**Background**

Army reconnaissance teams need to see the ground ahead and carry small supplies to a forward post. They want an unarmed, long-range camera quadcopter in the 13 inch propeller class, flown by video. Nothing is released in flight. We plan 3,000 a year.

**Goals**

- Carry 3 kg in two boxes, with thrust of at least 1.8 times the loaded weight.
- Cruise for 24 minutes without payload, at 900 W.
- Give the pilot a forward view at least 80° wide between the propellers, and a second camera that turns in flight from straight down to level.
- Survive a 10 cm drop with payload.
- Let a soldier change the pack without tools, and a motor or arm without soldering.

**Constraints**

- Ready to fly without payload: at most 5.5 kg.
- With propellers turning: at most 1.1 m wide, 0.9 m long and 0.5 m high.
- The boxes screw on from below with four M3 screws on 100 × 80 mm, and reach 180 mm below their mounting face. They must clear level ground.
- Each rotor mount bears 45 N of lift.
- Air temperature is −20 to 40 °C.
- The pack suits the teams' chargers: 33.6 V full, nine-pole JST XH balance lead.
- The radios suit the ground station: control on 2.4 GHz and 433 MHz, video on 5.8 GHz.
- Factory cost is at most 1,200 euros with pack, tooling spread over three years.

The maker is a mid-sized drone builder with machining, sheet, moulding and electronics departments. Its regular suppliers cover composites, castings, forgings, extrusions, printed parts, springs, rubber, windings and finishing.

---

**What the drop and the payload ask for**

I carry 4.1 kg as the nominal mass. A count by groups in aluminium comes nearer 4.6 kg, so the loads below use 4.6 kg until an aircraft is weighed. With payload that is 7.6 kg, or 75 N, and 1.8 times that is 135 N of thrust.

The 10 cm drop sizes the structure. My estimate, still to be tested, is 82 N m in a rear arm where it leaves the body. With its foot 230 mm further out, that means about 350 N on each foot. Flight is milder: 45 N of lift at 238 mm gives 11 N m.

**Arms that keep the blades out of the picture**

Four arms at 45° are the simple layout. With 323 mm arms from the same roots, the front blades would come within 19° of straight ahead, seen from the nose lens. Turning the front arms out to 65° moves that to 44°, a clear view 88° wide.

Rear arms at 65° would leave only 33 mm between the front and rear discs. At 50° the gap is 106 mm. Over the blades the aircraft is 916 mm wide and 765 mm long including the antennas. It fits the envelope without folding, so I leave out hinges and their play.

**Tubes between two plates**

Carbon tubes and plates would save about 0.2 kg. The mass limit doesn't need that, and the cost aim speaks against carbon, so tubes and plates are 7075-T6 aluminium.

- A 20 × 1 mm tube yields at 136 N m (270 mm³ × 503 MPa). A 16 × 1 mm tube yields at 84 N m, which leaves almost nothing over the drop.
- The two 2 mm plates stand 30 mm apart, laser-cut and anodised. Boards and wires lie between them.
- Two split clamps, 38 mm between centres, hold each tube. That is 16 identical halves per aircraft and 48,000 a year, which pays for a die-casting tool where milling each half would not.
- The motor saddles and caps are die-cast too. A screw at each tube end sets the motor upright.

**Legs on the arms**

Legs under the body would stand where the boxes hang. Legs under the motors would raise the arm's moment to about 107 N m at the same foot force. I put them 72 mm inboard of the motors.

They are 10 × 2 mm tubes, splayed about 20°, with TPU feet. The plate's underside stands 209 mm above the ground, so a 180 mm box clears it by 29 mm. The leg clamps slant in two directions and come in front, rear and mirrored forms. Glass-filled nylon mouldings make those shapes without machining four angled blocks.

**Motors for 39 N each**

A 13 × 8 inch propeller gives about 39 N at 9,000 rpm and asks 0.9 N m. On a full pack four give 156 N, 2.1 times the loaded weight.

The motor has a 42 × 14 mm stator and 450 rpm per volt, and drives directly. It is rated at 0.8 N m and peaks at 1.4 N m. Hovering takes 0.25 N m, or 0.42 N m with payload. Full throttle therefore exceeds the continuous rating and is for short bursts.

With 380 rpm per volt the rotors would turn about a tenth slower on a half-empty pack, at 29.6 V, and lift only 1.7 times the loaded weight. There 1.8 times with a 0.9 kg parachute aboard is 150 N, at 8,830 rpm. The load takes another 3,620 rpm off the idling speed ((380 × 33.6 − 9,000) × 150 / 156), so the winding needs 12,450 / 29.6 = 421 rpm per volt, and 450 leaves 7% for a pack that sags more, though below 29.1 V (177 × 29.6 / 180) 150 N would take more than the cells' 180 A. Firmware holds the rotors to 9,000 rpm and the pack's current to 180 A at any charge.

At 12,000 motors a year we turn the base, shaft, cap and ring ourselves, and buy stators, magnets and bearings. Two 686 bearings carry the rotor. A brass washer on the shaft's end passes the lift to the lower one. A wave spring preloads both with 12 N.

**Twenty-four cells**

Cruising takes 900 W × 0.4 h = 360 Wh. Charger voltage fixes eight cells in series.

- Two in parallel hold 296 Wh, which is too little.
- Three hold 444 Wh and give 3 × 60 = 180 A, against about 165 A at full throttle on a full pack. At 29.6 V the same 9,000 rpm would take 187 A (165 × 33.6 / 29.6), so there firmware holds the rotors back.
- Pouch cells at some 160 Wh/kg would weigh 2.8 kg for that energy, against 1.7 kg for 21700 cells. The aircraft would reach 5.5 to 5.7 kg, at or over the limit.

Moulded flame-retardant holders locate the cells, and stamped copper links are laser-welded on. The pack sits on a routed phenolic deck, an insulator, under three 30 mm straps.

**Heat and wiring**

The speed controller has four 65 A channels. It lies on two thermal pads, with the lower plate as its heat sink. I estimate 49 W at rated torque and a 63 K rise, 1.4 times what a winding of 380 rpm per volt would cause, to be tested. The flight controller sits above it on silicone grommets.

Three phase wires run inside each arm. Their 4 mm bullet connectors, 5.4 mm over the sleeve, lie near the motor, and plugs guard the wires at both tube ends. The pack's leads pass a clamp before they loop to the plug, so a pull on them does not reach the welded terminals.

**Two cameras and three antennas**

The nose camera is set by hand, from 20° down to 30° up, and squeezed rubber washers hold it. The pod camera needs 90° in flight. With about 30 g no more than 10 mm off its axis, it asks 0.003 N m. A micro servo rated at 0.07 N m drives it directly.

Upright stalk antennas would reach just over 500 mm above the ground. Swept back 43° they end at 439 mm. A dipole across the tail takes the 433 MHz band.

**Building and repairing it**

1. Rotors are balanced, then motors and arms are built aside.
2. Boards and radios go on the lower plate, then the upper plate with its bolts slack.
3. Each arm slides in over its wires, is located by its screw and clamped.
4. Motors are plugged in and screwed on. Pod, deck, antennas, propellers and pack follow.

To change a motor, undo its saddle screws and locating screw, draw the plug out of the tube and part the connectors behind it. To change an arm, take off its motor, the pack and the deck, remove the root's locating screw, slacken the root bolts and slide the tube off.

**Check against the brief**

- Payload: met, 3 kg. Thrust: not shown yet. At resting voltage it is 2.1 times on a full pack, 1.9 with a 0.9 kg parachute aboard, and by the winding's sum 1.8 times on a half-empty one with that parachute. That is 150 N and takes about 177 A at 29.6 V (165 A × 33.6 / 29.6 × (150 / 156)^1.5), close to the cells' 180 A. But under that load each milliohm in a cell takes off 0.5 V (8 × 59 A × 0.001 Ω), and 21700 cells have several, so the half-empty pack misses 150 N. Pack and plug must be resized for the cells' resistance, then bench-tested.
- Endurance: 360 Wh is 81% of the pack; to be tested with the parachute aboard, above all in frost. With payload it will be shorter.
- Forward view: 88° is clear of the blades; met if the bought camera's lens covers at least 80°, which its order must specify. Pod tilt: met, straight down to level.
- Drop: to be tested, with the parachute aboard. The arm takes 82 of its 136 N m. The leg takes about 22 of 43 N m at its socket, but some 34 if the foot also drags sideways with 65 N, so it has the least margin. A 0.9 kg parachute could raise that to 38 N m (34 × 8.5 / 7.6); a 1.5 mm wall would yield at 37 N m, so the wall is 2 mm. Still to be worked out are the nylon round the leg clamps' pins, the root clamps' grip against the leg's twist, and the bending of the plates between those clamps.
- Mass: 4.6 kg by estimate, without the parachute and the resized pack and plug; to be weighed with them, as they share the 0.9 kg that is left.
- Envelope: met, 916 × 765 × 439 mm.
- Boxes: met, 29 mm clear, on the required M3 pattern.
- Rotor mount: met. 45 N puts 11 of 136 N m in the tube and, with the spring's 12 N, adds at most about 11 MPa to the M3 shaft screw's preload; even class 8.8 yields only at 640 MPa.
- Temperature: to be tested. The controller would reach about 103 °C at rated torque on a 40 °C day, only 7 K below the point where it cuts its current back. Held at 150 N, which asks 0.865 N m, it would reach 114 °C (40 + 63 × (0.865 / 0.8)²) and cut back, so on such a day that thrust is for short bursts, and the test must show how long they can last; if too short, the controller needs a larger heat sink. The rotor's press fit keeps 0.03 mm at −20 °C.
- Pack change without tools, motor and arm without soldering: met, by buckled straps, a hand-pulled plug and bullet connectors.
- Charger and radio bands: met. Eight cells at 4.2 V make 33.6 V, the balance lead ends in a nine-pole JST XH, and there are antennas for 2.4 GHz, 433 MHz and 5.8 GHz.
- Cost: not costed. Parts, work and tooling, spread over 9,000 aircraft, must be added up against the 1,200 euros before release. Aluminium instead of carbon, cast clamps, moulded fittings and our own motors serve it.

Some weak spots remain. Losing one motor brings the aircraft down. A parachute that opens by itself must stop the other motors, whose blades would catch its lines, and slow its fall enough to spare anyone below a grave injury; its size and lowest opening height need tests, and it takes some of the 0.9 kg left under the mass limit. Motors and boards are open to rain; the buyer has still to say whether it flies in rain, which would call for coated boards and sealed bearings. The pack has no fuse or protection board, so only firmware limits its current, and pulling the plug is the only hard isolation. A fuse must sit in the plus lead, at the front terminal, rated to carry the resized pack's full current and to break the pack's short-circuit current. So that no hand meets a turning blade at the plug, a cut-off that is worked from outside the blades' reach must stop the speed controller's gate drivers first, and the plug stays in until the blades, which have no brake, stand still. The fuse's type and its room under the pack's sleeve, and the cut-off's switch and circuit, have still to be worked out. The model below still lacks the resized pack and plug, the parachute, fuse and cut-off, and can't be released without them.

design.py (build123d, millimetres) builds the pieces and their assembly, and ends with product, the parts list, where each made piece names the folder of its shop programs. Its other words: bodies: what moves as one, the first standing still; joins: how the copies of a body hold; joints: a tree, each at 0 in the pose drawn; holds_by: the pair that keeps a setting, or hand, or load; stops: copies that meet at the end of a range; cables: drawn only; order: each copy with the way it comes from, and how far; show: about six seconds of the product at work; carries: the load of its use; yearly: how many are made in a year; spec: the ratings, loads, sizes and flows of such a product; drives: what moves each axis; tools: tool points with their payload; balances: it walks, flies, swims or balances; tolerances: datums, sizes and fits that matter, by piece. Part 1 of 3:

FILE: design.py
"""Long-legged 13 inch FPV quadcopter on a tube frame. The nose points to -y; the aircraft's right is -x."""

from math import cos, radians, sin, sqrt, tan

from build123d import *


# Layout. Heights are measured from the plane of the arms' axes.
ARM_REACH = 323  # from where an arm's axis meets the centre line to its motor
FRONT_ROOT, REAR_ROOT = -81, 9
FRONT_SWEEP, REAR_SWEEP = 65, 50  # off the centre line
BLADE_TURNS = (5, -25, -55, -25)
M3_CLEAR, M3_CORE, M4_CLEAR, M2_CLEAR, PILOT_22 = 3.4, 2.5, 4.5, 2.4, 1.7
PLAY = 0.4  # of moulded holes and pockets
DRAFT, SEAT_DRAFT, CAST_DRAFT, SHUT_DRAFT = 1, 0.5, 2, 3  # of mouldings, their seats, die castings, and faces where steel shuts on steel

# Arms
TUBE_D, TUBE_WALL, TUBE_START, TUBE_L = 20, 1, 34, 310
KEY_IN, KEY_HOLE = 8, 3.1  # a screw enters the tube this far from each end
PLUG_D, PLUG_L, PLUG_BORE, PLUG_RIM, PLUG_GROOVE_D, PLUG_GROOVE_W, PLUG_LEAD, PLUG_FLARE = 17.7, 20, 10, 1.5, 13, 4, 1, 6
CLAMP_W, CLAMP_L, CLAMP_H, CLAMP_GAP, CLAMP_BOLT, CLAMP_R = 36, 10, 15, 0.6, 14, 2
CLAMPS_AT = (TUBE_START + KEY_IN, 80)
MOUNT_L, MOUNT_H, MOUNT_BOLT, MOUNT_R = 42, 15, 17, 3
MOUNT_THREAD, MOUNT_DRILL, MOUNT_SEAT, MOUNT_SINK, MOUNT_VENT = 7, 9, 10, 8.2, 11
WAIST_L, WAIST_W, WAIST_R, CAP_WINDOW = 22, 25, 4, (16, 12)
CAST_WALL, CAST_R, CLAMP_POCKET, CLAMP_POCKET_Y, CAP_POCKET_X = 2.5, 0.8, (5.4, 6.6, 1.5), 7, 16  # the castings are cored out from their seats
SADDLE_POCKET, SADDLE_POCKET_Y = (8.4, 8, 2), 11.5
MOUNT_KEY = MOUNT_L / 2 - KEY_IN
BULLET_D, BULLET_L, BULLET_AT, BULLET_OUT = 5.4, 24, 290, 5  # sleeved 4 mm connectors of the motor's wires, in the tube

# Legs
LEG_AT, LEG_D, LEG_WALL, LEG_TOP, LEG_L = 251, 10, 2, 14, 220
FRONT_RAKE, FRONT_ROLL, REAR_RAKE, REAR_ROLL = 13, 15, 17, 10
SLEEVE_D, SLEEVE_L, GUSSET_L, GUSSET_T, GUSSET_R, CLAMP_PLAY, CLAMP_LEAD = 26, 37, 36, 15, 1.5, 0.1, 0.6
SOCKET_END, SOCKET_SIDES, SOCKET_KNEE = 41, (-12, 8), 24  # along and across the leg
SLEEVE_SLIT, SLIT_AT, FLAP_OUT, FLAP_DOWN, LEG_SLIT, LEG_SLIT_L, SOCKET_CORE_D = 1.8, 8, 13.5, 20, 1.4, 20, 9.4
GUSSET_POCKETS, POCKET_DEEP = ((-10.6, -25, 7.6, 6),), 4.2  # in both faces: across and along the leg, width, length
GUSSET_CORES, CORE_DEEP = ((0, -24, 9.2, 8.6), (0, -14, 5, 3), (-9.2, -15.3, 4.6, 7.6), (-12.6, -18.3, 8, 3.4)), 11.7  # from the nuts' side; a closed ring between the first two holds the leg's top, and the second shows that it is home
SLEEVE_BOLTS, PINCH_BOLT = ((-13, -15), (13, -15)), (-8.3, -33.5)  # the pinch bolt is measured from the leg
LEG_PIN_D, LEG_PIN_L, LEG_PINS, LEG_PIN_PAD, PAD_H = 4, 30, (-9, 9), 8, 4  # two level pins through sleeve and arm set the leg's roll
HEAD_SINK, NUT_SINK, NUT_POCKET, WASHER_M3 = 2, 3, 5.8, (3.2, 7, 0.5)
FOOT_D, FOOT_TAPER, FOOT_L, FOOT_SOLE, FOOT_R, FOOT_GRIP = 15, 1, 19, 5, 4, 0.3
LEG_UPRIGHT = cos(radians(REAR_RAKE)) * cos(radians(REAR_ROLL))
ARM_Z = (LEG_TOP + LEG_L + FOOT_SOLE - FOOT_R) * LEG_UPRIGHT + (FOOT_D / 2 - FOOT_R) * sqrt(1 - LEG_UPRIGHT**2) + FOOT_R

# Motor: 42 x 14 stator, 12 slots, 14 poles, 450 rpm/V. Heights are measured from its foot
BASE_D, BASE_T, BASE_BEVEL, BASE_HUB_D, BASE_NOTCH_W, BASE_NOTCH_IN = 42, 5, 2.5, 19, 11, 11.5
MOTOR_PCD = 30  # motor foot: four M4 on a 30 mm circle
STATOR_D, STATOR_BORE, STATOR_Z, STATOR_H, SLOTS, TOOTH_W = 42, 16, 9.5, 14, 12, 3.6
BEARING_D, BEARING_W, SHOULDER_D = 13, 5, 11.5  # 686
BEARING_SEAT_D = BEARING_D - 0.015  # N7
LOWER_BEARING, UPPER_BEARING = 4.5, 19.5
TOWER_TOP = UPPER_BEARING + BEARING_W
RING_D, RING_BORE, RING_Z, RING_TOP, RING_SEAT_D = 50, 45.4, 8, 26, 46.8
POLES, MAGNET_W, MAGNET_T, MAGNET_BED, MAGNET_PLAY = 14, 6.8, 1.7, 23, 0.2
CAP_UNDER, CAP_TOP, CAP_SPIGOT_BORE, CAP_BEVEL, SEAT_D, SEAT_Z = 27.5, 30, 44.4, 1.5, 20, 36
VENTS, VENT_IN, VENT_OUT, SPOKE_W, VENT_R = 6, 12.5, 21, 4, 2.2
SHAFT_D, COLLAR_D, SHAFT_SEAT_D, PRESS, RING_PRESS = 6, 8, 6.5, 0.03, 0.09
SHAFT_THREAD_Z, SHAFT_TOP, SHAFT_TAP, SHAFT_DRILL = 48, 59, 6.5, 9  # propeller seat: 6 mm bore, M6
SHAFT_END, JOURNAL_D = LOWER_BEARING, SHAFT_D - 0.01  # the thrust washer seats on the shaft's end; the inner rings slide on the journal (g5)
THRUST_D, THRUST_BORE, THRUST_T = 8, 3.2, 1.2
WAVE_SPRING = (6.2, COLLAR_D, 1.1)  # as fitted under the collar, 2.1 free: it lifts the rotor with 12 N, the way that the thrust pulls, and preloads both bearings
COLLAR_Z = TOWER_TOP + WAVE_SPRING[2]  # in a hard landing the collar shuts the spring, and stops the cap clear of the winding
PIN_D, PIN_L, PIN_AT, PIN_DEEP, PIN_HOLE = 3, 8, 6.5, 4, 4.5

# Propeller, 13 x 8 inch. Rows: radius, trailing edge, leading edge, blade angle, thickness
BLADE = ((5, -8, 8, 0, 4.4), (11, -8, 8, 0, 4.4), (20, -8.5, 8.5, 11, 4.4), (32, -10.5, 10, 26, 4.3), (46, -13, 11.5, 31, 3.9),
         (62, -15, 12.5, 27.5, 3.5), (83, -15.5, 12.5, 21.5, 3), (105, -14, 11, 17, 2.6), (125, -12, 9, 14.5, 2.2),
         (145, -9.5, 6, 12.5, 1.8), (158, -7.5, 3, 11.5, 1.4), (165, -5.5, -0.5, 11, 1.1))
FOIL = ((0, 0), (0.25, 0.48), (0.5, 0.88), (0.7, 1), (0.88, 0.74), (1, 0))  # from the trailing edge: share of chord, share of thickness
BLADE_EDGE = 0.8  # blunt enough to fill
HUB_D, HUB_UNDER, HUB_OVER, HUB_BORE, HUB_CORES, HUB_CORE_D, HUB_CORE_TOP = 21, 5, 8, 6.1, 8, 3.3, 5.5
PROP_Z = SEAT_Z + HUB_UNDER

PLATE_T, DECK_T, PLATE_R, WINDOW_R, EDGE_BREAK = 2, 3, 4, 4, 0.3
PLATE_OUT = CLAMP_H + PLATE_T
NOSE_Y, TAIL_Y, BODY_HALF, TAIL_HALF, TAIL_FROM, WING_HALF, WING_END = -121, 192, 55, 25, 118, 22, 88
DECK_POSTS = [(side * x, y) for x, y in ((14, -112), (40, 1), (22, 66)) for side in (-1, 1)]
TAIL_POSTS = [(side * 19, TAIL_Y - 7) for side in (-1, 1)]
PAYLOAD_Y, PAYLOAD_PITCH = -8, (100, 80)  # payload mount: two M3 on each side of the pod, open below
HOLDER_RIB_X, BOSS_W = 7.5, 4.4  # the ribs that take tapping screws
NOSE_SCREWS, TAIL_SCREWS = [(side * 5.5, NOSE_Y + 8) for side in (-1, 1)], [(side * HOLDER_RIB_X, TAIL_Y - 5) for side in (-1, 1)]
POST_D, POST_EDGE, POST_THREAD, POST_DRILL, SPACER_D, SPACER_H = 6, 0.3, 8, 10.5, 7, 4
DECK_Z = PLATE_OUT + SPACER_H
DECK_W, DECK_L, DECK_Y, DECK_PAD, SINK_D = 90, 212, -32, (52, 160, 1.5), 6.8
DECK_PAD_Y, DECK_WINDOW, DECK_WINDOW_YS = -23, (30, 40), (-52, 0, 52)
STRAPS, STRAP_W, STRAP_T, STRAP_GAP, STRAP_Y, BUCKLE = 3, 30, 1.5, 1, -54, (4, 10)
STRAP_PITCH, DECK_WAIST_R = STRAP_W + STRAP_GAP, 2
BUNCH = STRAPS * STRAP_PITCH - STRAP_GAP
TIE_Y, TIE_W, TIE_T = 32, 2.5, 1
POD_CABLE_HOLE, POD_CABLE_D, CABLE_GROMMET = (-17, 124), 8, (5, 11, 1.5)  # the grommet's bore, outside and lip

# Pack: 8S3P of 21700 cells
PACK_Y, PACK_W, PACK_L, PACK_R, SHRINK_T, SHRINK_GRIP = -29, 74, 206, 5, 0.3, 0.02
GABLE, HUMP = (39, 16, 44, PACK_R), (41, 40, 54, 12)  # at the ends and under the straps: shoulder's height, crown's width and height, radius
HUMP_ROWS = ((STRAP_PITCH / 2, 1), (BUNCH / 2, 0.65), (BUNCH / 2 + 18, 0))  # from the middle of the straps: how far, share of the hump
CELL_D, CELL_L, CELL_PITCH, SERIES, PARALLEL, CELL_PLAY = 21.55, 70, 23, 8, 3, 0.3  # the largest cell, over its wrapper
BUTTON_D, CELL_RING, BARRIER, TAP_X, TAP_HOLE = 11, (11.5, 20.5, 0.3), (68, 0.5), 26, 5  # fish paper: a ring on each plus end, a sheet over the links
HOLDER_DEEP, HOLDER_RIM, HOLDER_LEAD, HOLDER_R, TAB_W, TAB_T = 10, 0.8, 0.3, 8, 12.5, 1
HOLDER_CORE_D, RIM_CORE_D, RIM_CORE_IN, CELL_DRAFT = 8, 4.4, 3.5, 0.75
HOLDER_W, HOLDER_L = PARALLEL * CELL_PITCH + 2 * HOLDER_RIM, SERIES * CELL_PITCH + 2 * HOLDER_RIM
LINK_W, LINK_T, SOLDER_BAR = 10, 0.4, (0.5, 7.5)  # laser-welded to the cells; a terminal's bar lies this far beyond the holder, and is this wide
BASE_FOAM, CROWN_FOAM_T, CROWN_FOAM_AT, FOAM_R = (46, 170, 2), 10, 9, 2
BARRIER_TOP = TAB_T + BARRIER[1]
PACK_UNDER = CELL_L / 2 + BARRIER_TOP + BASE_FOAM[2] + SHRINK_T
PACK_Z = DECK_Z + DECK_T + DECK_PAD[2] + PACK_UNDER
END_L, END_WALL, END_R, END_POSTS, END_POST_D = (PACK_L - HOLDER_L) / 2, 1.2, 4, (20, (CELL_L - HOLDER_DEEP) / 2), 7
LEAD_D, LEAD_PITCH, LEAD_SQUEEZE = 6.5, 8, 0.7  # 8 AWG
LEAD_Z = CELL_L / 2 + BARRIER_TOP + LEAD_D / 2
LEAD_CLAMP, LEAD_SHELF_H, LEAD_SCREW, SHELF_POCKET = (28, 8, 4.5), 9, 11, (17.6, 3.2)
LEAD_CLAMP_AT = (LEAD_PITCH / 2, END_L - END_WALL + LEAD_CLAMP[1] / 2, LEAD_Z)
BALANCE, BALANCE_PITCH, BALANCE_X, BALANCE_EXIT, BALANCE_PARK = (23.2, 4.1, 7.5), 2.5, 15, 12, -25  # JST XHP-9, the female housing
BALANCE_RIB, BALANCE_OFF, HOLSTER_H, HOLSTER_LIP = 0.8, 2.6, 6.5, 3.4
INLET_AT, INLET_BODY, INLET_PITCH, INLET_PIN, INLET_BOLT, INLET_FLANGE = (-6, 100), (33, 15), 16, 8, 21, 3  # QS8-S
INLET_CUP, PLUG_TOP = -10, 48

# Electronics
STACK_Y, STACK_PITCH, GROMMET_HOLE = -33, 30.5, 4  # board stack: 30.5 x 30.5, M3
BOARD_T, BOARD_R, GROMMET_D, GROMMET_RIM, NUT_H, STACK_SPACER = 1.6, 3, 6.5, 4, 2.4, 8
ESC, ESC_HOLE, ESC_Z = (66, 74), 3.2, -CLAMP_H + NUT_H
FC, FC_Z = (44, 56), ESC_Z + BOARD_T + STACK_SPACER + GROMMET_RIM
THERMAL_PAD, THERMAL_PAD_X = (14, 72, 3), 26  # under each row of transistors, squeezed by a fifth: the lower plate is their heat sink
PHASE_X, PHASE_YS, SUPPLY_X, CAP_LEAD_X, REAR_PAD_Y = 29.5, (30, 18, 6), 12.2, 3.75, 32.5  # pads, from the stack's middle
PHASE_HOLE, SUPPLY_HOLE = 1.7, 4.2  # plated, for 16 and 8 AWG; the wires' ends are clipped flush
FC_SOCKETS = {"pod": -11, "receiver": 0, "video": 10, "harness": 0, "nose": 11}  # across the board's rear and front edges
CAPACITOR_D, CAPACITOR_L, CAPACITOR_Y, CAP_LEAD, HATCH_PLAY = 18, 35.5, 9, 0.8, 1
VTX, VTX_Y, VTX_PITCH = (30, 36, 12), 156, 20  # video transmitter: 20 x 20, M3
RECEIVER, RECEIVER_Y = (14, 20, 5), 118

# Nose camera: 19 mm wide, M2
NOSE_AT, NOSE_CAMERA, NOSE_LENS_D, NOSE_LENS_L = (0, -136, -11), (19, 14, 19), 14, 16
NOSE_W, NOSE_H, NOSE_FRONT, NOSE_BEVEL, NOSE_R, NOSE_UP, NOSE_DOWN, NOSE_CHEEK = 28, 44, 13, (10, 6), 3, 30, 20, 2.3
NOSE_BACK, NOSE_WALL, NOSE_LIP, NOSE_SINK, BRIDGE_L, BRIDGE_RIB = NOSE_Y - NOSE_AT[1] - 0.5, 2.4, 8.5, 4.8, 12, 6
FRICTION_WASHER, NOSE_GAP = (2.2, 8, 1.5), 1.2  # rubber, squeezed by a fifth on each side of the camera
NOSE_INSIDE = NOSE_CAMERA[0] / 2 + NOSE_GAP

# Antennas: SMA, 1/4-36
SMA_AT, SMA_X, SMA_D, SMA_PITCH, SMA_WALL, STALK_SWEEP = (TAIL_Y + 12, 22), 8.5, 6.35, 0.706, 2.5, 43
STALK_D, STALK_STRAIGHT, STALK_L, STALK_BEND, STALK_BEND_R, STALK_CAP = 4.5, 28, 187, 11, 150, (28, 22)
HOLDER_HALF, HOLDER_FRONT, HOLDER_BACK, HOLDER_FOOT, HOLDER_RIB_H, SHELF_HALF, DIPOLE_HOLE = 15.6, 0.5, 20, 9, 6, 10, 4
DIPOLE_Y, DIPOLE_L, DIPOLE_BLOCK, DIPOLE_SCREW, DIPOLE_COILS = TAIL_Y + 14, 230, (22, 11, 4), HOLDER_RIB_X, (3.6, 56)
SMA_FLATS, SMA_HEX_H, SMA_HOLE = 8, 2, 6.9

# Camera pod, measured from its tilt axis
POD_AT, POD_W, POD_WALL, POD_R, POD_EDGE = (0, -4, -38), 62, 1.6, 6, 2.5
POD_TOP = -PLATE_OUT - POD_AT[2]
POD_FRONT, POD_BOTTOM, POD_KNEE, POD_HEEL, POD_REAR, POD_REAR_W, POD_RISE = -20, -17, 42, 114, 128, 34, 4
POD_RIM = ((21, POD_TOP), (32, 9), (POD_REAR + 1, 2))  # it falls away from the plate, and the tail is open above
POD_WINDOWS = (((39, 4.5), (45, -11.5), (73, -9.5), (73, 2.5)), ((79, 2), (79, -9), (110, -7), (117, -1)))
FLAP_Y, FLAP, FLAP_ANGLE = 22, (27, 16), 35  # a cowl flap draws the cooling air out
LENS_SLOT, PIVOT_BOSS_D, PIVOT_PAD_X, PIVOT_BORE, DRIVER_HOLE = (22, 10), 12, -27.5, 5.6, 5.5
POD_EARS, EAR_W, EAR_T = [(side * 37, y) for y in (-12, 14) for side in (-1, 1)], 10, 3
POD_CAMERA, POD_CAMERA_X, POD_LENS_D, POD_LENS_L, POD_CAMERA_SCREW = (22, 22, 20), -11.5, 16, 16, 7
CRADLE_CHEEK, CRADLE_BACK, HORN = 4.2, 2.5, (2, 5, 17)
HORN_X = POD_CAMERA_X + POD_CAMERA[0] / 2 + PLAY / 2 + CRADLE_CHEEK - HORN[0]
SERVO_X, SERVO, SERVO_NOSE, SERVO_TAB_X, SERVO_TAB_T, SERVO_SCREWS = 8.5, (20, 22.8, 11.6), 5.8, 12.5, 1.5, (-8.2, 19.4)
PIVOT_X, PIVOT_BEARING = -32.5, (7, 3)  # 683
PIVOT_SEAT_D = PIVOT_BEARING[0] + 0.03  # bored for retaining compound
PIVOT_PIN_L, PIVOT_PROUD, INSERT, INSERT_HOLE = 10, 0.4, (3, 4, 4), 3.9  # the pin unscrews from its insert, and servo and cradle then lift out
CRADLE_SIDE = POD_CAMERA_X - (POD_CAMERA[0] + PLAY) / 2 - CRADLE_CHEEK
LOOP_AT, LOOP_SLOT, LOOP_R, MODULE, MODULE_Y = (-6, 106), (14, 5), 9, (16, 40, 9), 74

UP, DOWN = (Align.CENTER, Align.CENTER, Align.MIN), (Align.CENTER, Align.CENTER, Align.MAX)


def polar(length, angle):
    return length * cos(radians(angle)), length * sin(radians(angle))


def corners(x, y):
    return [(i * x, j * y) for j in (-1, 1) for i in (-1, 1)]


def outline(points, plane=Plane.XZ, radius=0):
    """A closed sketch through points; on Plane.XZ they are (radius, height) of a turned piece."""
    with BuildSketch(plane) as sketch:
        with BuildLine():
            Polyline(*points, close=True)
        make_face()
        if radius:
            fillet(sketch.vertices(), radius)
    return sketch.sketch


def lean(length, angle=DRAFT):
    return length * tan(radians(angle))


def both_sides(half):
    """An outline that is alike left and right, from the points of one side."""
    return [*half, *((-u, v) for u, v in reversed(half))]


def drafted(plan, depth, plane=Plane.XY, angle=DRAFT):
    """A prism that stands on a plane and narrows away from it, as a mould needs."""
    with BuildPart() as prism:
        with BuildSketch():
            add(plan)
        extrude(amount=depth, dir=(0, 0, 1))
        draft(prism.faces().sort_by(Axis.Z)[1:-1], Plane.XY, angle)
    return plane * prism.part


def rounded(wide, long, radius, at=(0, 0)):
    with BuildSketch() as plan, Locations(at):
        RectangleRounded(wide, long, radius)
    return plan.sketch


def downward(z):
    """The plane at height z that faces down; its x is the piece's -x."""
    return Plane((0, 0, z), x_dir=(-1, 0, 0), z_dir=(0, 0, -1))


def bush_profile(bore, outside, z0, z1, edge):
    r0, r1 = bore / 2, outside / 2
    return list(dict.fromkeys([(r0, z0), (r1 - edge, z0), (r1, z0 + edge), (r1, z1 - edge), (r1 - edge, z1), (r0, z1)]))


# Places: arms 1 to 4 are front right, rear right, rear left, front left
HUB = Pos(0, 0, ARM_Z)
ARM_PLAN = ((FRONT_ROOT, -90 - FRONT_SWEEP), (REAR_ROOT, 90 + REAR_SWEEP), (REAR_ROOT, 90 - REAR_SWEEP), (FRONT_ROOT, FRONT_SWEEP - 90))
LEG_PLAN = ((FRONT_RAKE, FRONT_ROLL), (REAR_RAKE, -REAR_ROLL), (REAR_RAKE, REAR_ROLL), (FRONT_RAKE, -FRONT_ROLL))


def on_arm(k, along, across=0):
    """A point of arm k in plan."""
    root, heading = ARM_PLAN[k]
    (ax, ay), (bx, by) = polar(along, heading), polar(across, heading + 90)
    return ax + bx, root + ay + by


ROOT_BOLTS = [on_arm(k, at, side * CLAMP_BOLT) for k in range(4) for at in CLAMPS_AT for side in (-1, 1)]
ROOT_KEYS, OUTER_CLAMPS = ([on_arm(k, at) for k in range(4)] for at in CLAMPS_AT)
PAYLOAD_POSTS = [(x, PAYLOAD_Y + y) for x, y in corners(PAYLOAD_PITCH[0] / 2, PAYLOAD_PITCH[1] / 2)]
BULLETS = [polar(BULLET_OUT, 90 - 120 * place) for place in (-1, 0, 1)]
STACK_HOLES = corners(STACK_PITCH / 2, STACK_PITCH / 2)
MOTOR_HOLES = [polar(MOTOR_PCD / 2, 45 + 90 * i) for i in range(4)]
CELLS = [((i - 1) * CELL_PITCH, (row - (SERIES - 1) / 2) * CELL_PITCH) for row in range(SERIES) for i in range(PARALLEL)]


# Frame


def plate_blank():
    """The outline, wing windows and bolt holes that both centre plates share."""
    def edge_at(k, across, x=None, y=None):
        (x0, y0), (x1, y1) = on_arm(k, 0, across), on_arm(k, 1, across)
        return on_arm(k, (x - x0) / (x1 - x0) if y is None else (y - y0) / (y1 - y0), across)

    left = [edge_at(3, -WING_HALF, y=NOSE_Y), on_arm(3, WING_END, -WING_HALF), on_arm(3, WING_END, WING_HALF), edge_at(3, WING_HALF, x=BODY_HALF),
            edge_at(2, -WING_HALF, x=BODY_HALF), on_arm(2, WING_END, -WING_HALF), on_arm(2, WING_END, WING_HALF), (TAIL_HALF, TAIL_FROM), (TAIL_HALF, TAIL_Y)]
    with BuildSketch() as blank:
        add(outline(left + [(-x, y) for x, y in reversed(left)], Plane.XY, PLATE_R))
        for k, (_, heading) in enumerate(ARM_PLAN):
            with Locations(on_arm(k, sum(CLAMPS_AT) / 2)):
                RectangleRounded(16, 16, WINDOW_R, rotation=heading, mode=Mode.SUBTRACT)
        with Locations(*ROOT_BOLTS, *ROOT_KEYS, *OUTER_CLAMPS, *DECK_POSTS, *TAIL_POSTS, *PAYLOAD_POSTS):
            Circle(M3_CLEAR / 2, mode=Mode.SUBTRACT)
    return blank.sketch


def lower_plate_cut():
    with BuildPart() as plate:
        with BuildSketch():
            add(plate_blank())
            with Locations(*[(x, STACK_Y + y) for x, y in STACK_HOLES], *[(x, VTX_Y + y) for x, y in corners(VTX_PITCH / 2, VTX_PITCH / 2)]):
                Circle(M3_CLEAR / 2, mode=Mode.SUBTRACT)
            with Locations(*[(x, POD_AT[1] + y) for x, y in POD_EARS]):
                Circle(M3_CLEAR / 2, mode=Mode.SUBTRACT)
            with Locations(*TAIL_SCREWS):
                Circle(M2_CLEAR / 2, mode=Mode.SUBTRACT)
            with Locations(POD_CABLE_HOLE):
                Circle(POD_CABLE_D / 2, mode=Mode.SUBTRACT)
            with Locations(*[(side * (CAPACITOR_D / 2 + 1.7), TIE_Y) for side in (-1, 1)]):  # capacitor tie
                SlotOverall(7, 3.4, rotation=90, mode=Mode.SUBTRACT)
            for y, wide, long in ((-88, 26, 20), (STACK_Y + REAR_PAD_Y, 36, 12)):  # cooling air, and room under the pack leads' joints
                with Locations((0, y)):
                    RectangleRounded(wide, long, WINDOW_R, mode=Mode.SUBTRACT)
        extrude(amount=PLATE_T)
    return plate.part


def upper_plate_cut():
    with BuildPart() as plate:
        with BuildSketch():
            add(plate_blank())
            with Locations(INLET_AT):
                RectangleRounded(INLET_BODY[0] + 0.6, INLET_BODY[1] + 0.6, 2, mode=Mode.SUBTRACT)
                with Locations((-INLET_BOLT, 0), (INLET_BOLT, 0)):
                    Circle(M3_CLEAR / 2, mode=Mode.SUBTRACT)
            with Locations(*NOSE_SCREWS):
                Circle(M2_CLEAR / 2, mode=Mode.SUBTRACT)
            with Locations((0, STACK_Y)):  # hatch over the boards
                RectangleRounded(ESC[0] + 2 * HATCH_PLAY, ESC[1] + 2 * HATCH_PLAY, WINDOW_R, mode=Mode.SUBTRACT)
            for y, wide, long in ((-88, 26, 20), (VTX_Y - 8, 26, 52)):  # cooling air
                with Locations((0, y)):
                    RectangleRounded(wide, long, WINDOW_R, mode=Mode.SUBTRACT)
        extrude(amount=PLATE_T)
    return plate.part


def open_edges(face):
    """A plate's outline and windows."""
    return [wire for wire in face.wires() if wire.length > 10 * WINDOW_R]


def edges_broken(cut):
    with BuildPart() as plate:
        add(cut)
        chamfer([edge for face in plate.faces().filter_by(Plane.XY) for wire in open_edges(face) for edge in wire.edges()], EDGE_BREAK)
    return plate.part


def make_lower_plate():
    return edges_broken(lower_plate_cut())


def make_upper_plate():
    return edges_broken(upper_plate_cut())


def make_deck():
    with BuildPart() as deck:
        with BuildSketch():
            with Locations((0, DECK_Y)):
                RectangleRounded(DECK_W, DECK_L, 3 * PLATE_R)
            with Locations((-DECK_W / 2, STRAP_Y), (DECK_W / 2, STRAP_Y)):  # a waist keeps the straps together
                RectangleRounded(DECK_W - PACK_W, BUNCH + 2 * DECK_WAIST_R, DECK_WAIST_R, mode=Mode.SUBTRACT)
            with Locations(*[(0, DECK_PAD_Y + y) for y in DECK_WINDOW_YS]):
                RectangleRounded(*DECK_WINDOW, WINDOW_R, mode=Mode.SUBTRACT)
        extrude(amount=DECK_T)
        with Locations(*[(x, y, DECK_T) for x, y in DECK_POSTS]):
            CounterSinkHole(M3_CLEAR / 2, SINK_D / 2, counter_sink_angle=90)
    return deck.part


def make_deck_pad():
    with BuildPart() as pad:
        with BuildSketch():
            RectangleRounded(*DECK_PAD[:2], WINDOW_R)
            with Locations(*[(0, y) for y in DECK_WINDOW_YS]):
                RectangleRounded(*DECK_WINDOW, WINDOW_R, mode=Mode.SUBTRACT)
        extrude(amount=DECK_PAD[2])
    return pad.part


def make_standoff():
    length = 2 * CLAMP_H
    with BuildPart() as post:
        revolve(outline(bush_profile(0, POST_D, 0, length, POST_EDGE)), Axis.Z)
        for end in (Plane.XY.offset(length), Plane.YX):
            with Locations(end):
                CounterBoreHole(M3_CORE / 2, 3 / 2, POST_THREAD, POST_DRILL)
    return post.part


def make_deck_spacer():
    with BuildPart() as spacer:
        revolve(outline(bush_profile(M3_CLEAR, SPACER_D, 0, SPACER_H, 0)), Axis.Z)
    return spacer.part


# Arms


SPLIT_FACE = Plane.XY.offset(CLAMP_GAP / 2)


def half_clamp(plan, height, pocket, pockets_at, bolts=()):
    """A die casting over half of the tube, which runs along x."""
    deep = height - CLAMP_GAP / 2
    with BuildPart() as core:
        add(drafted(rounded(*pocket), deep - CAST_WALL, SPLIT_FACE, CAST_DRAFT))
        fillet(core.edges().group_by(Axis.Z)[-1], CAST_R)
    with BuildPart() as casting:
        add(drafted(plan, deep, SPLIT_FACE, CAST_DRAFT))
        Cylinder(TUBE_D / 2, 2 * MOUNT_L, rotation=(0, 90, 0), mode=Mode.SUBTRACT)
        with Locations(*pockets_at):
            add(core.part, mode=Mode.SUBTRACT)
        for bolt in bolts:
            with Locations(SPLIT_FACE), Locations(bolt):
                Cone(M3_CLEAR / 2 + lean(deep, CAST_DRAFT), M3_CLEAR / 2, deep, align=UP, mode=Mode.SUBTRACT)
    return casting.part


def root_clamp_casting():
    return half_clamp(rounded(CLAMP_L, CLAMP_W, CLAMP_R), CLAMP_H, CLAMP_POCKET, [(0, -CLAMP_POCKET_Y), (0, CLAMP_POCKET_Y)], [(0, -CLAMP_BOLT), (0, CLAMP_BOLT)])


def make_root_clamp():
    with BuildPart() as clamp:
        add(root_clamp_casting())
        Hole(3 / 2)  # M3 for the screw that holds it to its plate, or the longer one that locates the tube
    return clamp.part


def saddle_casting():
    with BuildPart() as casting:
        add(half_clamp(rounded(MOUNT_L, CLAMP_W, MOUNT_R), MOUNT_H, SADDLE_POCKET, [(0, -SADDLE_POCKET_Y), (0, SADDLE_POCKET_Y)]))
        Cone(MOUNT_VENT / 2, MOUNT_VENT / 2 - lean(MOUNT_H, CAST_DRAFT), MOUNT_H, align=UP, mode=Mode.SUBTRACT)
        with Locations(*MOTOR_HOLES):
            Cone(MOUNT_SINK / 2 + lean(MOUNT_SEAT, CAST_DRAFT), MOUNT_SINK / 2, MOUNT_SEAT, align=UP, mode=Mode.SUBTRACT)
            Cone(M4_CLEAR / 2 + lean(MOUNT_H, CAST_DRAFT), M4_CLEAR / 2, MOUNT_H, align=UP, mode=Mode.SUBTRACT)
    return casting.part


def make_motor_saddle():
    with BuildPart() as saddle:
        add(saddle_casting())
        with Locations(Plane.YX.offset(-CLAMP_GAP / 2)), Locations(*corners(CLAMP_BOLT, MOUNT_BOLT)):
            CounterBoreHole(M3_CORE / 2, 3 / 2, MOUNT_THREAD, MOUNT_DRILL)
    return saddle.part


def saddle_cap_plan():
    with BuildSketch() as plan:
        Rectangle(MOUNT_L, CLAMP_W)
        with Locations((0, -CLAMP_W / 2), (0, CLAMP_W / 2)):
            RectangleRounded(WAIST_L, CLAMP_W - WAIST_W, WAIST_R, mode=Mode.SUBTRACT)
        fillet([v for v in plan.vertices() if abs(v.X) > MOUNT_L / 2 - 0.1], MOUNT_R)
        fillet([v for v in plan.vertices() if abs(v.X) < WAIST_L / 2 + 0.1 and abs(v.Y) > CLAMP_W / 2 - 0.1], 1)
    return plan.sketch


def saddle_cap_casting():
    with BuildPart() as casting:
        add(half_clamp(saddle_cap_plan(), MOUNT_H, CLAMP_POCKET, corners(CAP_POCKET_X, CLAMP_POCKET_Y), corners(MOUNT_BOLT, CLAMP_BOLT)))
        add(drafted(rounded(*CAP_WINDOW, WAIST_R), MOUNT_H + 1, angle=CAST_DRAFT), mode=Mode.SUBTRACT)
    return casting.part


def make_saddle_cap():
    with BuildPart() as cap:
        add(saddle_cap_casting())
        with Locations((MOUNT_KEY, 0)):
            Hole(3 / 2)  # M3 for the locating screw
    return cap.part


def make_arm_tube():
    with BuildPart() as tube:
        with BuildSketch(Plane.YZ):
            Circle(TUBE_D / 2)
            Circle(TUBE_D / 2 - TUBE_WALL, mode=Mode.SUBTRACT)
        extrude(amount=TUBE_L)
        with Locations((KEY_IN, 0), (TUBE_L - KEY_IN, 0)):
            Cylinder(KEY_HOLE / 2, TUBE_D, align=DOWN, mode=Mode.SUBTRACT)
        with Locations(Plane.XZ), Locations(*[(LEG_AT - TUBE_START + x, 0) for x in LEG_PINS]):
            Hole(LEG_PIN_D / 2)
    return tube.part


def make_tube_plug():
    r, bore, near, far = PLUG_D / 2, PLUG_BORE / 2, KEY_IN - PLUG_GROOVE_W / 2, KEY_IN + PLUG_GROOVE_W / 2
    with BuildPart() as plug:  # keeps the wires off the tube's edge, and leads the tube into its clamps
        revolve(outline([(bore + lean(KEY_IN + PLUG_RIM, PLUG_FLARE), -PLUG_RIM), (TUBE_D / 2 - PLUG_LEAD, -PLUG_RIM), (TUBE_D / 2, PLUG_LEAD - PLUG_RIM), (TUBE_D / 2, 0), (r, 0), (r, near),
                         (PLUG_GROOVE_D / 2, near), (PLUG_GROOVE_D / 2, far), (r, far), (r, PLUG_L - PLUG_LEAD), (r - PLUG_LEAD, PLUG_L),
                         (bore + lean(PLUG_L - KEY_IN, PLUG_FLARE), PLUG_L), (bore, KEY_IN)]), Axis.Z)
    return plug.part


def make_phase_connector():
    with BuildPart() as connector:  # pin and socket, mated
        Cylinder(BULLET_D / 2, BULLET_L, rotation=(0, 90, 0))
        chamfer(connector.edges().filter_by(GeomType.CIRCLE), 1)
    return connector.part


# Legs


def on_leg(rake, across, down):
    """A point (x, z) of the leg clamp, from its place across and along the leg."""
    (ax, az), (bx, bz) = polar(across, rake), polar(down, rake + 90)
    return ax + bx, az + bz


def leg_bolts(rake):
    return [*SLEEVE_BOLTS, on_leg(rake, *PINCH_BOLT)]


def sleeve_way():
    """The arm's bore with the sleeve's slit; both widen from the middle."""
    half, bore, slit = SLEEVE_L / 2, (TUBE_D + CLAMP_PLAY) / 2, SLEEVE_SLIT / 2
    mouth, gape = bore + lean(half, SEAT_DRAFT), slit + lean(SLEEVE_L, SEAT_DRAFT)
    with BuildPart() as way:
        revolve(outline([(0, bore), *both_sides([(half - CLAMP_LEAD, mouth), (half, mouth + CLAMP_LEAD), (half, 0)])]), Axis.X)
        with BuildSketch(), Locations((0, -SLIT_AT)):
            Polygon((0, -slit), (SLEEVE_L, -gape), (SLEEVE_L, gape), (0, slit), (-SLEEVE_L, gape), (-SLEEVE_L, -gape), align=None)
        extrude(amount=-FLAP_DOWN)
    return way.part


def socket_core(rake):
    """The leg's slit, and a cone within its slanted socket that draws straight down; the socket is drilled out from it."""
    _, window_at, _, window_l = GUSSET_CORES[0]
    r, spread, slit, long = SOCKET_CORE_D / 2, rake / 2 + DRAFT, LEG_SLIT / 2, SOCKET_END + window_at - window_l / 2 + 1
    with BuildPart() as core:
        with Locations(Pos(0, 0, -SOCKET_END) * Rot(0, rake / 2, 0) * Pos(0, 0, -1)):
            Cone(r + lean(1, spread), r - lean(long, spread), long + 1, align=UP)
        extrude(outline(both_sides([(slit + lean(LEG_SLIT_L), -SOCKET_END), (slit, LEG_SLIT_L - SOCKET_END)]), Plane.YZ.offset(1)), GUSSET_L / 2 + 3, dir=(-1, 0, 0))
    return Rot(0, -rake, 0) * core.part


def gusset_pockets(rake, pockets, deep, side=1):
    """From the nuts' side (1) or the heads' (-1)."""
    with BuildPart() as cores:
        for across, along, wide, long in pockets:
            add(drafted(rounded(wide, long, 1.2, (side * across, along)), deep, (Plane.XZ if side > 0 else across_pack(0)).offset(-GUSSET_T / 2)), rotation=(0, -rake, 0))
    return cores.part


def sleeve_bolt_pins():
    """The sleeve bolts' holes in the gusset, which widen toward the nuts."""
    long = GUSSET_T / 2 + SLIT_AT
    with BuildPart() as pins:
        with Locations(Plane.XZ.offset(-GUSSET_T / 2)), Locations(*SLEEVE_BOLTS):
            Cone(M3_CLEAR / 2 + lean(long), M3_CLEAR / 2, long, align=UP)
    return pins.part


def pin_plane(roll):
    return Plane.XZ.rotated((-roll, 0, 0))


def leg_clamp_moulding(rake, roll):
    """Two bolts draw the sleeve's flap shut beside the gusset, and one pinches the leg in its own slit."""
    half, side = GUSSET_L / 2, GUSSET_T / 2
    gusset = [(-half, 0), (-half, 3 - FLAP_DOWN), *(on_leg(rake, across, -SOCKET_END) for across in SOCKET_SIDES), on_leg(rake, SOCKET_SIDES[1], -SOCKET_KNEE), (half, 3 - FLAP_DOWN), (half, 0)]
    with BuildSketch() as flap:
        Rectangle(GUSSET_L, FLAP_DOWN, align=(Align.CENTER, Align.MAX))
        fillet(flap.vertices().group_by(Axis.Y)[0], 4)
    with BuildSketch() as pad:
        SlotCenterToCenter(LEG_PINS[1] - LEG_PINS[0], LEG_PIN_PAD + 2 * lean(PAD_H, roll + SHUT_DRAFT))
    with BuildPart() as clamp:
        add(drafted(outline(gusset, Plane.XY), side, Plane.XZ))
        mirror(about=Plane.XZ)
        fillet([e for e in clamp.edges() if abs(e.center().Y) > side - 0.1 and e.center().Z < -1], GUSSET_R)
        Cylinder(SLEEVE_D / 2, SLEEVE_L, rotation=(0, 90, 0))
        add(drafted(flap.sketch, FLAP_OUT - SLIT_AT, Plane.XZ.offset(SLIT_AT)))
        for level in (pin_plane(roll), pin_plane(roll + 180)):
            add(drafted(pad.sketch, PAD_H, level.offset(LEG_PIN_L / 2 - PAD_H), roll + SHUT_DRAFT))
        for way in (sleeve_way(), socket_core(rake), gusset_pockets(rake, GUSSET_CORES, CORE_DEEP), sleeve_bolt_pins()):
            add(way, mode=Mode.SUBTRACT)
        with Locations(Plane.XZ.offset(side)):
            with Locations(*SLEEVE_BOLTS):
                Hole(M3_CLEAR / 2)
            with Locations(on_leg(rake, *PINCH_BOLT)):
                CounterBoreHole(M3_CLEAR / 2, (WASHER_M3[1] + PLAY) / 2, HEAD_SINK)
        with BuildSketch(Plane.XZ.offset(-side)), Locations(*leg_bolts(rake)):
            RegularPolygon(NUT_POCKET / 2, 6, major_radius=False, rotation=30)
        extrude(amount=NUT_SINK, taper=DRAFT, mode=Mode.SUBTRACT)
        for face in (-1, 1):
            add(gusset_pockets(rake, GUSSET_POCKETS, POCKET_DEEP, face), mode=Mode.SUBTRACT)
    return clamp.part


def leg_clamp(rake, roll):
    bore = (LEG_D + CLAMP_PLAY) / 2
    with BuildPart() as clamp:  # the pins carry the twist of a landing
        add(leg_clamp_moulding(rake, roll))
        with Locations(Rot(0, -rake, 0) * Pos(0, 0, -SOCKET_END) * Rot(180, 0, 0)):
            CounterSinkHole(bore, bore + CLAMP_LEAD, SOCKET_END - LEG_TOP, counter_sink_angle=90)
        with Locations(pin_plane(roll)), Locations(*[(x, 0) for x in LEG_PINS]):
            Cylinder(LEG_PIN_D / 2, 2 * LEG_PIN_L, mode=Mode.SUBTRACT)
    return clamp.part


def other_hand(part):
    with BuildPart() as mirrored:
        mirror(part, Plane.XZ)
    return mirrored.part


def make_front_leg_clamp():
    return leg_clamp(FRONT_RAKE, FRONT_ROLL)


def make_rear_leg_clamp():
    return leg_clamp(REAR_RAKE, REAR_ROLL)


def make_mirrored_front_leg_clamp():
    return other_hand(make_front_leg_clamp())


def make_mirrored_rear_leg_clamp():
    return other_hand(make_rear_leg_clamp())


def make_leg():
    with BuildPart() as leg:
        with BuildSketch():
            Circle(LEG_D / 2)
            Circle(LEG_D / 2 - LEG_WALL, mode=Mode.SUBTRACT)
        extrude(amount=-LEG_L)
    return leg.part


def make_foot():
    top, bore = FOOT_L - FOOT_SOLE, (LEG_D - FOOT_GRIP) / 2
    with BuildPart() as foot:  # the leg's end stands on z = 0
        revolve(outline([(0, -FOOT_SOLE), (FOOT_D / 2, -FOOT_SOLE), ((FOOT_D + FOOT_TAPER) / 2, top), (bore + 0.6, top), (bore, top - 1), (bore, 0), (0, 0)]), Axis.Z)
        fillet(foot.edges().sort_by(Axis.Z)[0], FOOT_R)
    return foot.part


# Motors

BASE_PROFILE = [(BEARING_D / 2 + 0.3, 0), (BASE_D / 2 - BASE_BEVEL, 0), (BASE_D / 2, BASE_BEVEL), (BASE_D / 2, BASE_T), (BASE_HUB_D / 2, BASE_T),
                (BASE_HUB_D / 2, STATOR_Z), (STATOR_BORE / 2 - 0.02, STATOR_Z), (STATOR_BORE / 2 - 0.02, TOWER_TOP - 0.4), (STATOR_BORE / 2 - 0.42, TOWER_TOP),
                (BEARING_D / 2 + 0.3, TOWER_TOP), (BEARING_SEAT_D / 2, TOWER_TOP - 0.3), (BEARING_SEAT_D / 2, UPPER_BEARING), (SHOULDER_D / 2, UPPER_BEARING),
                (SHOULDER_D / 2, LOWER_BEARING + BEARING_W), (BEARING_SEAT_D / 2, LOWER_BEARING + BEARING_W), (BEARING_SEAT_D / 2, 0.3)]


def base_notch():
    """One of four gaps between the base's feet, for cooling air and the leads."""
    with BuildSketch() as notch:
        with Locations((BASE_NOTCH_IN + 8, 0)):
            RectangleRounded(16, BASE_NOTCH_W, 3.5)
    return notch.sketch


def make_motor_base():
    with BuildPart() as base:
        revolve(outline(BASE_PROFILE), Axis.Z)
        with BuildSketch(), PolarLocations(0, 4):
            add(base_notch())
        extrude(amount=BASE_T, mode=Mode.SUBTRACT)
        with Locations(*MOTOR_HOLES):
            Hole(4 / 2)
    return base.part


def make_stator_core():
    with BuildPart() as core:
        with BuildSketch():
            Circle(STATOR_D / 2)
            Circle(STATOR_D / 2 - 1.2, mode=Mode.SUBTRACT)
            with PolarLocations(STATOR_D / 2, SLOTS, 180 / SLOTS):
                Rectangle(4, 2, mode=Mode.SUBTRACT)
            with PolarLocations(15, SLOTS):
                Rectangle(10.5, TOOTH_W)
            Circle(STATOR_BORE / 2 + 2.5)
            Circle(STATOR_BORE / 2, mode=Mode.SUBTRACT)
        extrude(amount=STATOR_H)
    return core.part


def make_stator_winding():
    with BuildPart() as coil:
        for radius, wide, high in ((11.5, 5.8, STATOR_H + 4), (19, 9.2, STATOR_H + 6)):
            with BuildSketch(Plane.YZ.offset(radius)), Locations((0, STATOR_H / 2)):
                RectangleRounded(wide, high, wide / 3)
        loft()
        Box(STATOR_D, TOOTH_W, STATOR_H, align=UP, mode=Mode.SUBTRACT)
    with BuildPart() as winding:
        with PolarLocations(0, SLOTS):
            add(coil.part)
        revolve(outline(bush_profile(25, 28, -3.5, -1.5, 0)), Axis.Z)  # the phases' links
        with Locations((14.5, 0, -2.8)):
            Box(3, 9.6, 5, align=DOWN)  # the three lead joints
    return winding.part


SHAFT_PROFILE = [(0, SHAFT_END), (JOURNAL_D / 2 - 0.3, SHAFT_END), (JOURNAL_D / 2, SHAFT_END + 0.3), (JOURNAL_D / 2, COLLAR_Z), (COLLAR_D / 2, COLLAR_Z),
                 (COLLAR_D / 2, CAP_UNDER), ((SHAFT_SEAT_D + PRESS) / 2, CAP_UNDER), ((SHAFT_SEAT_D + PRESS) / 2, SEAT_Z - 1.5),
                 (SHAFT_D / 2, SEAT_Z - 0.5), (SHAFT_D / 2, SHAFT_TOP - 0.7), (SHAFT_D / 2 - 0.7, SHAFT_TOP), (0, SHAFT_TOP)]


def make_motor_shaft():
    with BuildPart() as shaft:
        revolve(outline(SHAFT_PROFILE), Axis.Z)
        with Locations(Plane.YX.offset(-SHAFT_END)):
            CounterBoreHole(M3_CORE / 2, 3 / 2, SHAFT_TAP, SHAFT_DRILL)
    return shaft.part


def make_thrust_washer():
    with BuildPart() as washer:
        revolve(outline(bush_profile(THRUST_BORE, THRUST_D, 0, THRUST_T, 0)), Axis.Z)
    return washer.part


MAGNET_TOP, CAP_SPIGOT_D = STATOR_Z + STATOR_H, RING_SEAT_D + RING_PRESS
CAP_PROFILE = [(SHAFT_SEAT_D / 2, CAP_UNDER + 0.3), (SHAFT_SEAT_D / 2 + 0.3, CAP_UNDER),
               (CAP_SPIGOT_BORE / 2, CAP_UNDER), (CAP_SPIGOT_BORE / 2, MAGNET_TOP), (CAP_SPIGOT_D / 2 - 0.4, MAGNET_TOP), (CAP_SPIGOT_D / 2, MAGNET_TOP + 0.4),
               (CAP_SPIGOT_D / 2, RING_TOP), (RING_D / 2, RING_TOP), (RING_D / 2, CAP_TOP - CAP_BEVEL), (RING_D / 2 - CAP_BEVEL, CAP_TOP),
               (SEAT_D / 2 + CAP_BEVEL, CAP_TOP), (SEAT_D / 2, CAP_TOP + CAP_BEVEL), (SEAT_D / 2, SEAT_Z), (SHAFT_SEAT_D / 2, SEAT_Z)]


def cap_vent():
    """One window between two spokes."""
    with BuildSketch() as vent:
        Circle(VENT_OUT)
        Circle(VENT_IN, mode=Mode.SUBTRACT)
        apex = SPOKE_W / 2 / sin(radians(180 / VENTS))
        reach, half = polar(RING_D, 180 / VENTS)
        add(outline([(apex, 0), (apex + reach, -half), (apex + reach, half)], Plane.XY), mode=Mode.INTERSECT)
        fillet([v for v in vent.vertices() if abs(v.Y) > 1], VENT_R)
    return vent.sketch


def make_rotor_cap():
    with BuildPart() as cap:
        revolve(outline(CAP_PROFILE), Axis.Z)
        with BuildSketch(Plane.XY.offset(CAP_UNDER)), PolarLocations(0, VENTS):
            add(cap_vent())
        extrude(amount=CAP_TOP - CAP_UNDER, mode=Mode.SUBTRACT)
        with Locations((-PIN_AT, 0, SEAT_Z), (PIN_AT, 0, SEAT_Z)):
            CounterBoreHole(PIN_D / 2 - 0.1, PIN_D / 2, PIN_HOLE, PIN_HOLE + 0.5)
    return cap.part


RING_PROFILE = [(RING_BORE / 2, RING_Z), (RING_D / 2, RING_Z), (RING_D / 2, RING_TOP), (RING_SEAT_D / 2, RING_TOP), (RING_SEAT_D / 2, MAGNET_TOP), (RING_BORE / 2, MAGNET_TOP)]


def make_rotor_ring():
    with BuildPart() as ring:
        revolve(outline(RING_PROFILE), Axis.Z)
        with BuildSketch(), PolarLocations(MAGNET_BED - 1, POLES):  # grooves that locate the magnets
            Rectangle(2, MAGNET_W + MAGNET_PLAY)
        extrude(amount=RING_TOP, mode=Mode.SUBTRACT)
    return ring.part


def make_magnet():
    with BuildPart() as magnet:
        Box(MAGNET_T, MAGNET_W, STATOR_H, align=UP)
    return magnet.part


def blade_section(radius, trail, lead, angle, thick, hand):
    """A flat-bottomed aerofoil across the blade, sheared to the blade angle so that it draws straight from the mould."""
    slope, edge = tan(radians(angle)), BLADE_EDGE / 2
    back = [(hand * (y := trail + share * (lead - trail)), y * slope + edge + rise * (thick - BLADE_EDGE)) for share, rise in FOIL]
    with BuildSketch(Plane.YZ.offset(radius)) as section:
        with BuildLine():
            Spline(*back)
            Polyline(back[-1], (hand * lead, lead * slope - edge), (hand * trail, trail * slope - edge), back[0])
        make_face()
    return section.sketch


def hub_cores():
    """The holes that thin the hub from below; two of them take the drive pins"""
    deep = HUB_UNDER + HUB_CORE_TOP
    with BuildPart() as cores:
        with Locations((0, 0, -HUB_UNDER)), PolarLocations(PIN_AT, HUB_CORES):
            Cone(HUB_CORE_D / 2, HUB_CORE_D / 2 - lean(deep), deep, align=UP)
    return cores.part


def propeller(hand):
    """hand: 1 turns anticlockwise from above, -1 clockwise."""
    r, bore = HUB_D / 2, HUB_BORE / 2
    with BuildPart() as blade:
        loft([blade_section(*row, hand) for row in BLADE])
    with BuildPart() as prop:
        revolve(outline([(0, -HUB_UNDER), (r - lean(HUB_UNDER), -HUB_UNDER), (r, 0), (r - lean(HUB_OVER), HUB_OVER), (0, HUB_OVER)]), Axis.Z)
        with PolarLocations(0, 2):
            add(blade.part)
        revolve(outline([(0, -HUB_UNDER), (bore + lean(HUB_UNDER), -HUB_UNDER), (bore, 0), (bore + lean(HUB_OVER), HUB_OVER), (0, HUB_OVER)]), Axis.Z, mode=Mode.SUBTRACT)
        add(hub_cores(), mode=Mode.SUBTRACT)
    return prop.part


def make_propeller_ccw():
    return propeller(1)


def make_propeller_cw():
    return propeller(-1)


# Pack


def make_cell():
    r, top = CELL_D / 2, CELL_L / 2
    shoulder = top - CELL_RING[2]
    with BuildPart() as cell:  # plus is up; the shoulder round its button is the minus can, which the ring covers
        revolve(outline([(0, -top), (r, -top), (r, shoulder), (7.5, shoulder), (7.5, top - 1), (BUTTON_D / 2, top - 1), (BUTTON_D / 2, top), (0, top)]), Axis.Z)
        fillet([e for e in cell.edges().filter_by(GeomType.CIRCLE) if e.radius > r - 0.1], 0.5)
    return cell.part

def make_cell_holder():
    bore = (CELL_D + CELL_PLAY) / 2
    mouth, inner_face = bore + lean(HOLDER_DEEP, CELL_DRAFT), Plane.XY.offset(-HOLDER_DEEP)
    with BuildPart() as pin:
        revolve(outline([(0, 0), (mouth + HOLDER_LEAD, 0), (mouth, HOLDER_LEAD), (bore, HOLDER_DEEP), (0, HOLDER_DEEP)]), Axis.Z)
    with BuildPart() as holder:  # the cells end at z = 0, under the tabs; the links lie between the tabs
        add(drafted(rounded(HOLDER_W, HOLDER_L, HOLDER_R), HOLDER_DEEP, downward(0), SEAT_DRAFT))
        with Locations(inner_face), Locations(*CELLS):
            add(pin.part, mode=Mode.SUBTRACT)
        for d, across, along in ((HOLDER_CORE_D, (CELL_PITCH, PARALLEL - 1), (CELL_PITCH, SERIES - 1)), (RIM_CORE_D, (HOLDER_W - 2 * RIM_CORE_IN, 2), (CELL_PITCH, SERIES - 1)),
                                 (RIM_CORE_D, (CELL_PITCH, PARALLEL - 1), (HOLDER_L - 2 * RIM_CORE_IN, 2))):  # cored out between the cells
            with Locations(inner_face), GridLocations(across[0], along[0], across[1], along[1]):
                Cone(d / 2, d / 2 - lean(HOLDER_DEEP), HOLDER_DEEP, align=UP, mode=Mode.SUBTRACT)
        with BuildSketch():
            with GridLocations(CELL_PITCH, CELL_PITCH, PARALLEL + 1, SERIES + 1):
                Rectangle(TAB_W, TAB_W)
            RectangleRounded(HOLDER_W, HOLDER_L, HOLDER_R, mode=Mode.INTERSECT)
        extrude(amount=TAB_T)
    return holder.part


def make_cell_link():
    with BuildPart() as link:  # joins two rows of three cells
        with BuildSketch():
            RectangleRounded((PARALLEL - 1) * CELL_PITCH + LINK_W, CELL_PITCH + LINK_W, 2)
            with GridLocations(CELL_PITCH, 0, PARALLEL - 1, 1):
                RectangleRounded(CELL_PITCH - LINK_W, CELL_PITCH - LINK_W, 0.5, mode=Mode.SUBTRACT)
        extrude(amount=LINK_T)
    return link.part


def make_cell_terminal():
    bar = CELL_PITCH / 2 + HOLDER_RIM + SOLDER_BAR[0]
    with BuildPart() as terminal:  # joins a row of cells to a bar beyond the holder, where the lead is soldered before the cells are welded on
        with BuildSketch():
            with Locations((0, -LINK_W / 2)):
                RectangleRounded((PARALLEL - 1) * CELL_PITCH + LINK_W, LINK_W / 2 + bar + SOLDER_BAR[1], 2, align=(Align.CENTER, Align.MIN))
            with Locations((0, LINK_W / 2)), GridLocations(CELL_PITCH, 0, PARALLEL - 1, 1):
                RectangleRounded(CELL_PITCH - LINK_W, bar - LINK_W / 2, 0.5, align=(Align.CENTER, Align.MIN), mode=Mode.SUBTRACT)
        extrude(amount=LINK_T)
    return terminal.part


def row_y(row):
    return (row - (SERIES - 1) / 2) * CELL_PITCH


TAP_HOLES = [(TAP_X, row_y(row)) for row in (*range(0, SERIES, 2), SERIES - 1)]


def make_barrier_sheet():
    with BuildPart() as sheet:  # only the balance wires come through it
        with BuildSketch():
            RectangleRounded(BARRIER[0], HOLDER_L - 2 * HOLDER_RIM, FOAM_R)
            with Locations(*TAP_HOLES):
                Circle(TAP_HOLE / 2, mode=Mode.SUBTRACT)
        extrude(amount=BARRIER[1])
    return sheet.part


def flat_pad(wide, long, thick):
    with BuildPart() as pad:
        with BuildSketch():
            RectangleRounded(wide, long, FOAM_R)
        extrude(amount=thick)
    return pad.part


def make_base_pad():
    return flat_pad(*BASE_FOAM)


def crown_outline():
    """Along the pack from the middle of the straps, and up from the barrier sheet."""
    floor = CELL_L / 2 + BARRIER_TOP + SHRINK_T
    return both_sides([(BUNCH / 2, 0), *((y, GABLE[2] + share * (HUMP[2] - GABLE[2]) - floor) for y, share in HUMP_ROWS[1::-1])])


def make_crown_pad():
    with BuildPart() as pad:  # two stand on edge beside the plus lead, and keep the straps' pull off it
        extrude(outline(crown_outline(), Plane.XY, FOAM_R), CROWN_FOAM_T, dir=(0, 0, 1))
    return pad.part


def pack_section(inset, hump=0, under=PACK_UNDER, foot_r=PACK_R):
    """Across the pack, from the middle of the cells; hump runs from 0 at the ends to 1 under the straps."""
    shoulder, crown, over, radius = (low + hump * (high - low) for low, high in zip(GABLE, HUMP))
    with BuildSketch() as section:
        add(outline(both_sides([(PACK_W / 2, -under), (PACK_W / 2, shoulder), (crown / 2, over)]), Plane.XY))
        fillet([v for v in section.vertices() if v.Y > 0], radius)
        fillet(section.vertices().group_by(Axis.Y)[0], foot_r)
        if inset:
            offset(amount=-inset)
    return section.sketch


def across_pack(y):
    """The plane that faces the tail at y; its x is the piece's -x, and its y is up."""
    return Plane((0, y, 0), x_dir=(-1, 0, 0), z_dir=(0, 1, 0))


def pack_body(rows, **foot):
    """A solid along the pack through rows: y, inset, share of the hump."""
    with BuildPart() as body:
        loft([across_pack(y) * pack_section(inset, hump, **foot) for y, inset, hump in rows], ruled=True)
    return body.part


def end_block(wall):
    """An end cap's outside, or with its wall the room in it."""
    with BuildPart() as block:
        add(drafted(pack_section(SHRINK_T - SHRINK_GRIP + wall), END_L - wall, across_pack(0)))
        fillet(block.faces().sort_by(Axis.Y)[-1].edges(), END_R - wall)
    return block.part


def pack_end():
    """A hollow end cap, open toward -y, with posts that are bonded to the cell holders."""
    r, deep = END_POST_D / 2, END_L - END_WALL
    with BuildPart() as end:
        add(end_block(0))
        add(end_block(END_WALL), mode=Mode.SUBTRACT)
        with Locations(across_pack(0)), Locations(*corners(*END_POSTS)):
            Cone(r - lean(deep, SEAT_DRAFT), r, deep, align=UP)
            Cone(r - 1, r - 1 - lean(deep, SEAT_DRAFT), deep, align=UP, mode=Mode.SUBTRACT)
    return end.part


def make_pack_front_cap():
    return pack_end()


def lead_seats():
    """Two bores along y that are tighter than the leads, half in the rear cap's shelf and half in the clamp."""
    with BuildPart() as seats:
        with GridLocations(LEAD_PITCH, 0, 2, 1):
            Cylinder((LEAD_D - LEAD_SQUEEZE) / 2, 2 * LEAD_CLAMP[1], rotation=(90, 0, 0))
    return seats.part


def clamp_notch():
    """The way of the leads and their clamp through the rear cap's roof."""
    x, _, z = LEAD_CLAMP_AT
    plan = rounded(LEAD_CLAMP[0] + 4 * PLAY, 2 * LEAD_SHELF_H, 0.5, (x, z + LEAD_SHELF_H - lean(END_WALL + 1, SHUT_DRAFT)))
    return drafted(plan, END_L + 2, Plane.XZ.offset(-END_L - 1), SHUT_DRAFT)


def shelf_pocket():
    x, _, z = LEAD_CLAMP_AT
    return drafted(rounded(*SHELF_POCKET, 1, (-x, z - LEAD_SHELF_H + END_WALL + SHELF_POCKET[1] / 2)), LEAD_CLAMP[1] - END_WALL, across_pack(END_L - END_WALL))


def holster_windows():
    """The balance socket hangs by its flange in two hooks; the core reaches behind their lips through the wall."""
    wide, deep = HOLSTER_LIP + PLAY, END_WALL + BALANCE_OFF + BALANCE[1] / 2 + BALANCE_RIB + PLAY / 2
    with BuildPart() as windows:
        with Locations((BALANCE_X, 0, BALANCE_PARK + HOLSTER_H / 2)), GridLocations(BALANCE[0] + 2 * PLAY - wide, 0, 2, 1):
            add(drafted(rounded(wide, HOLSTER_H + 2, 0.5), deep, across_pack(END_L - END_WALL), SHUT_DRAFT))
    return windows.part
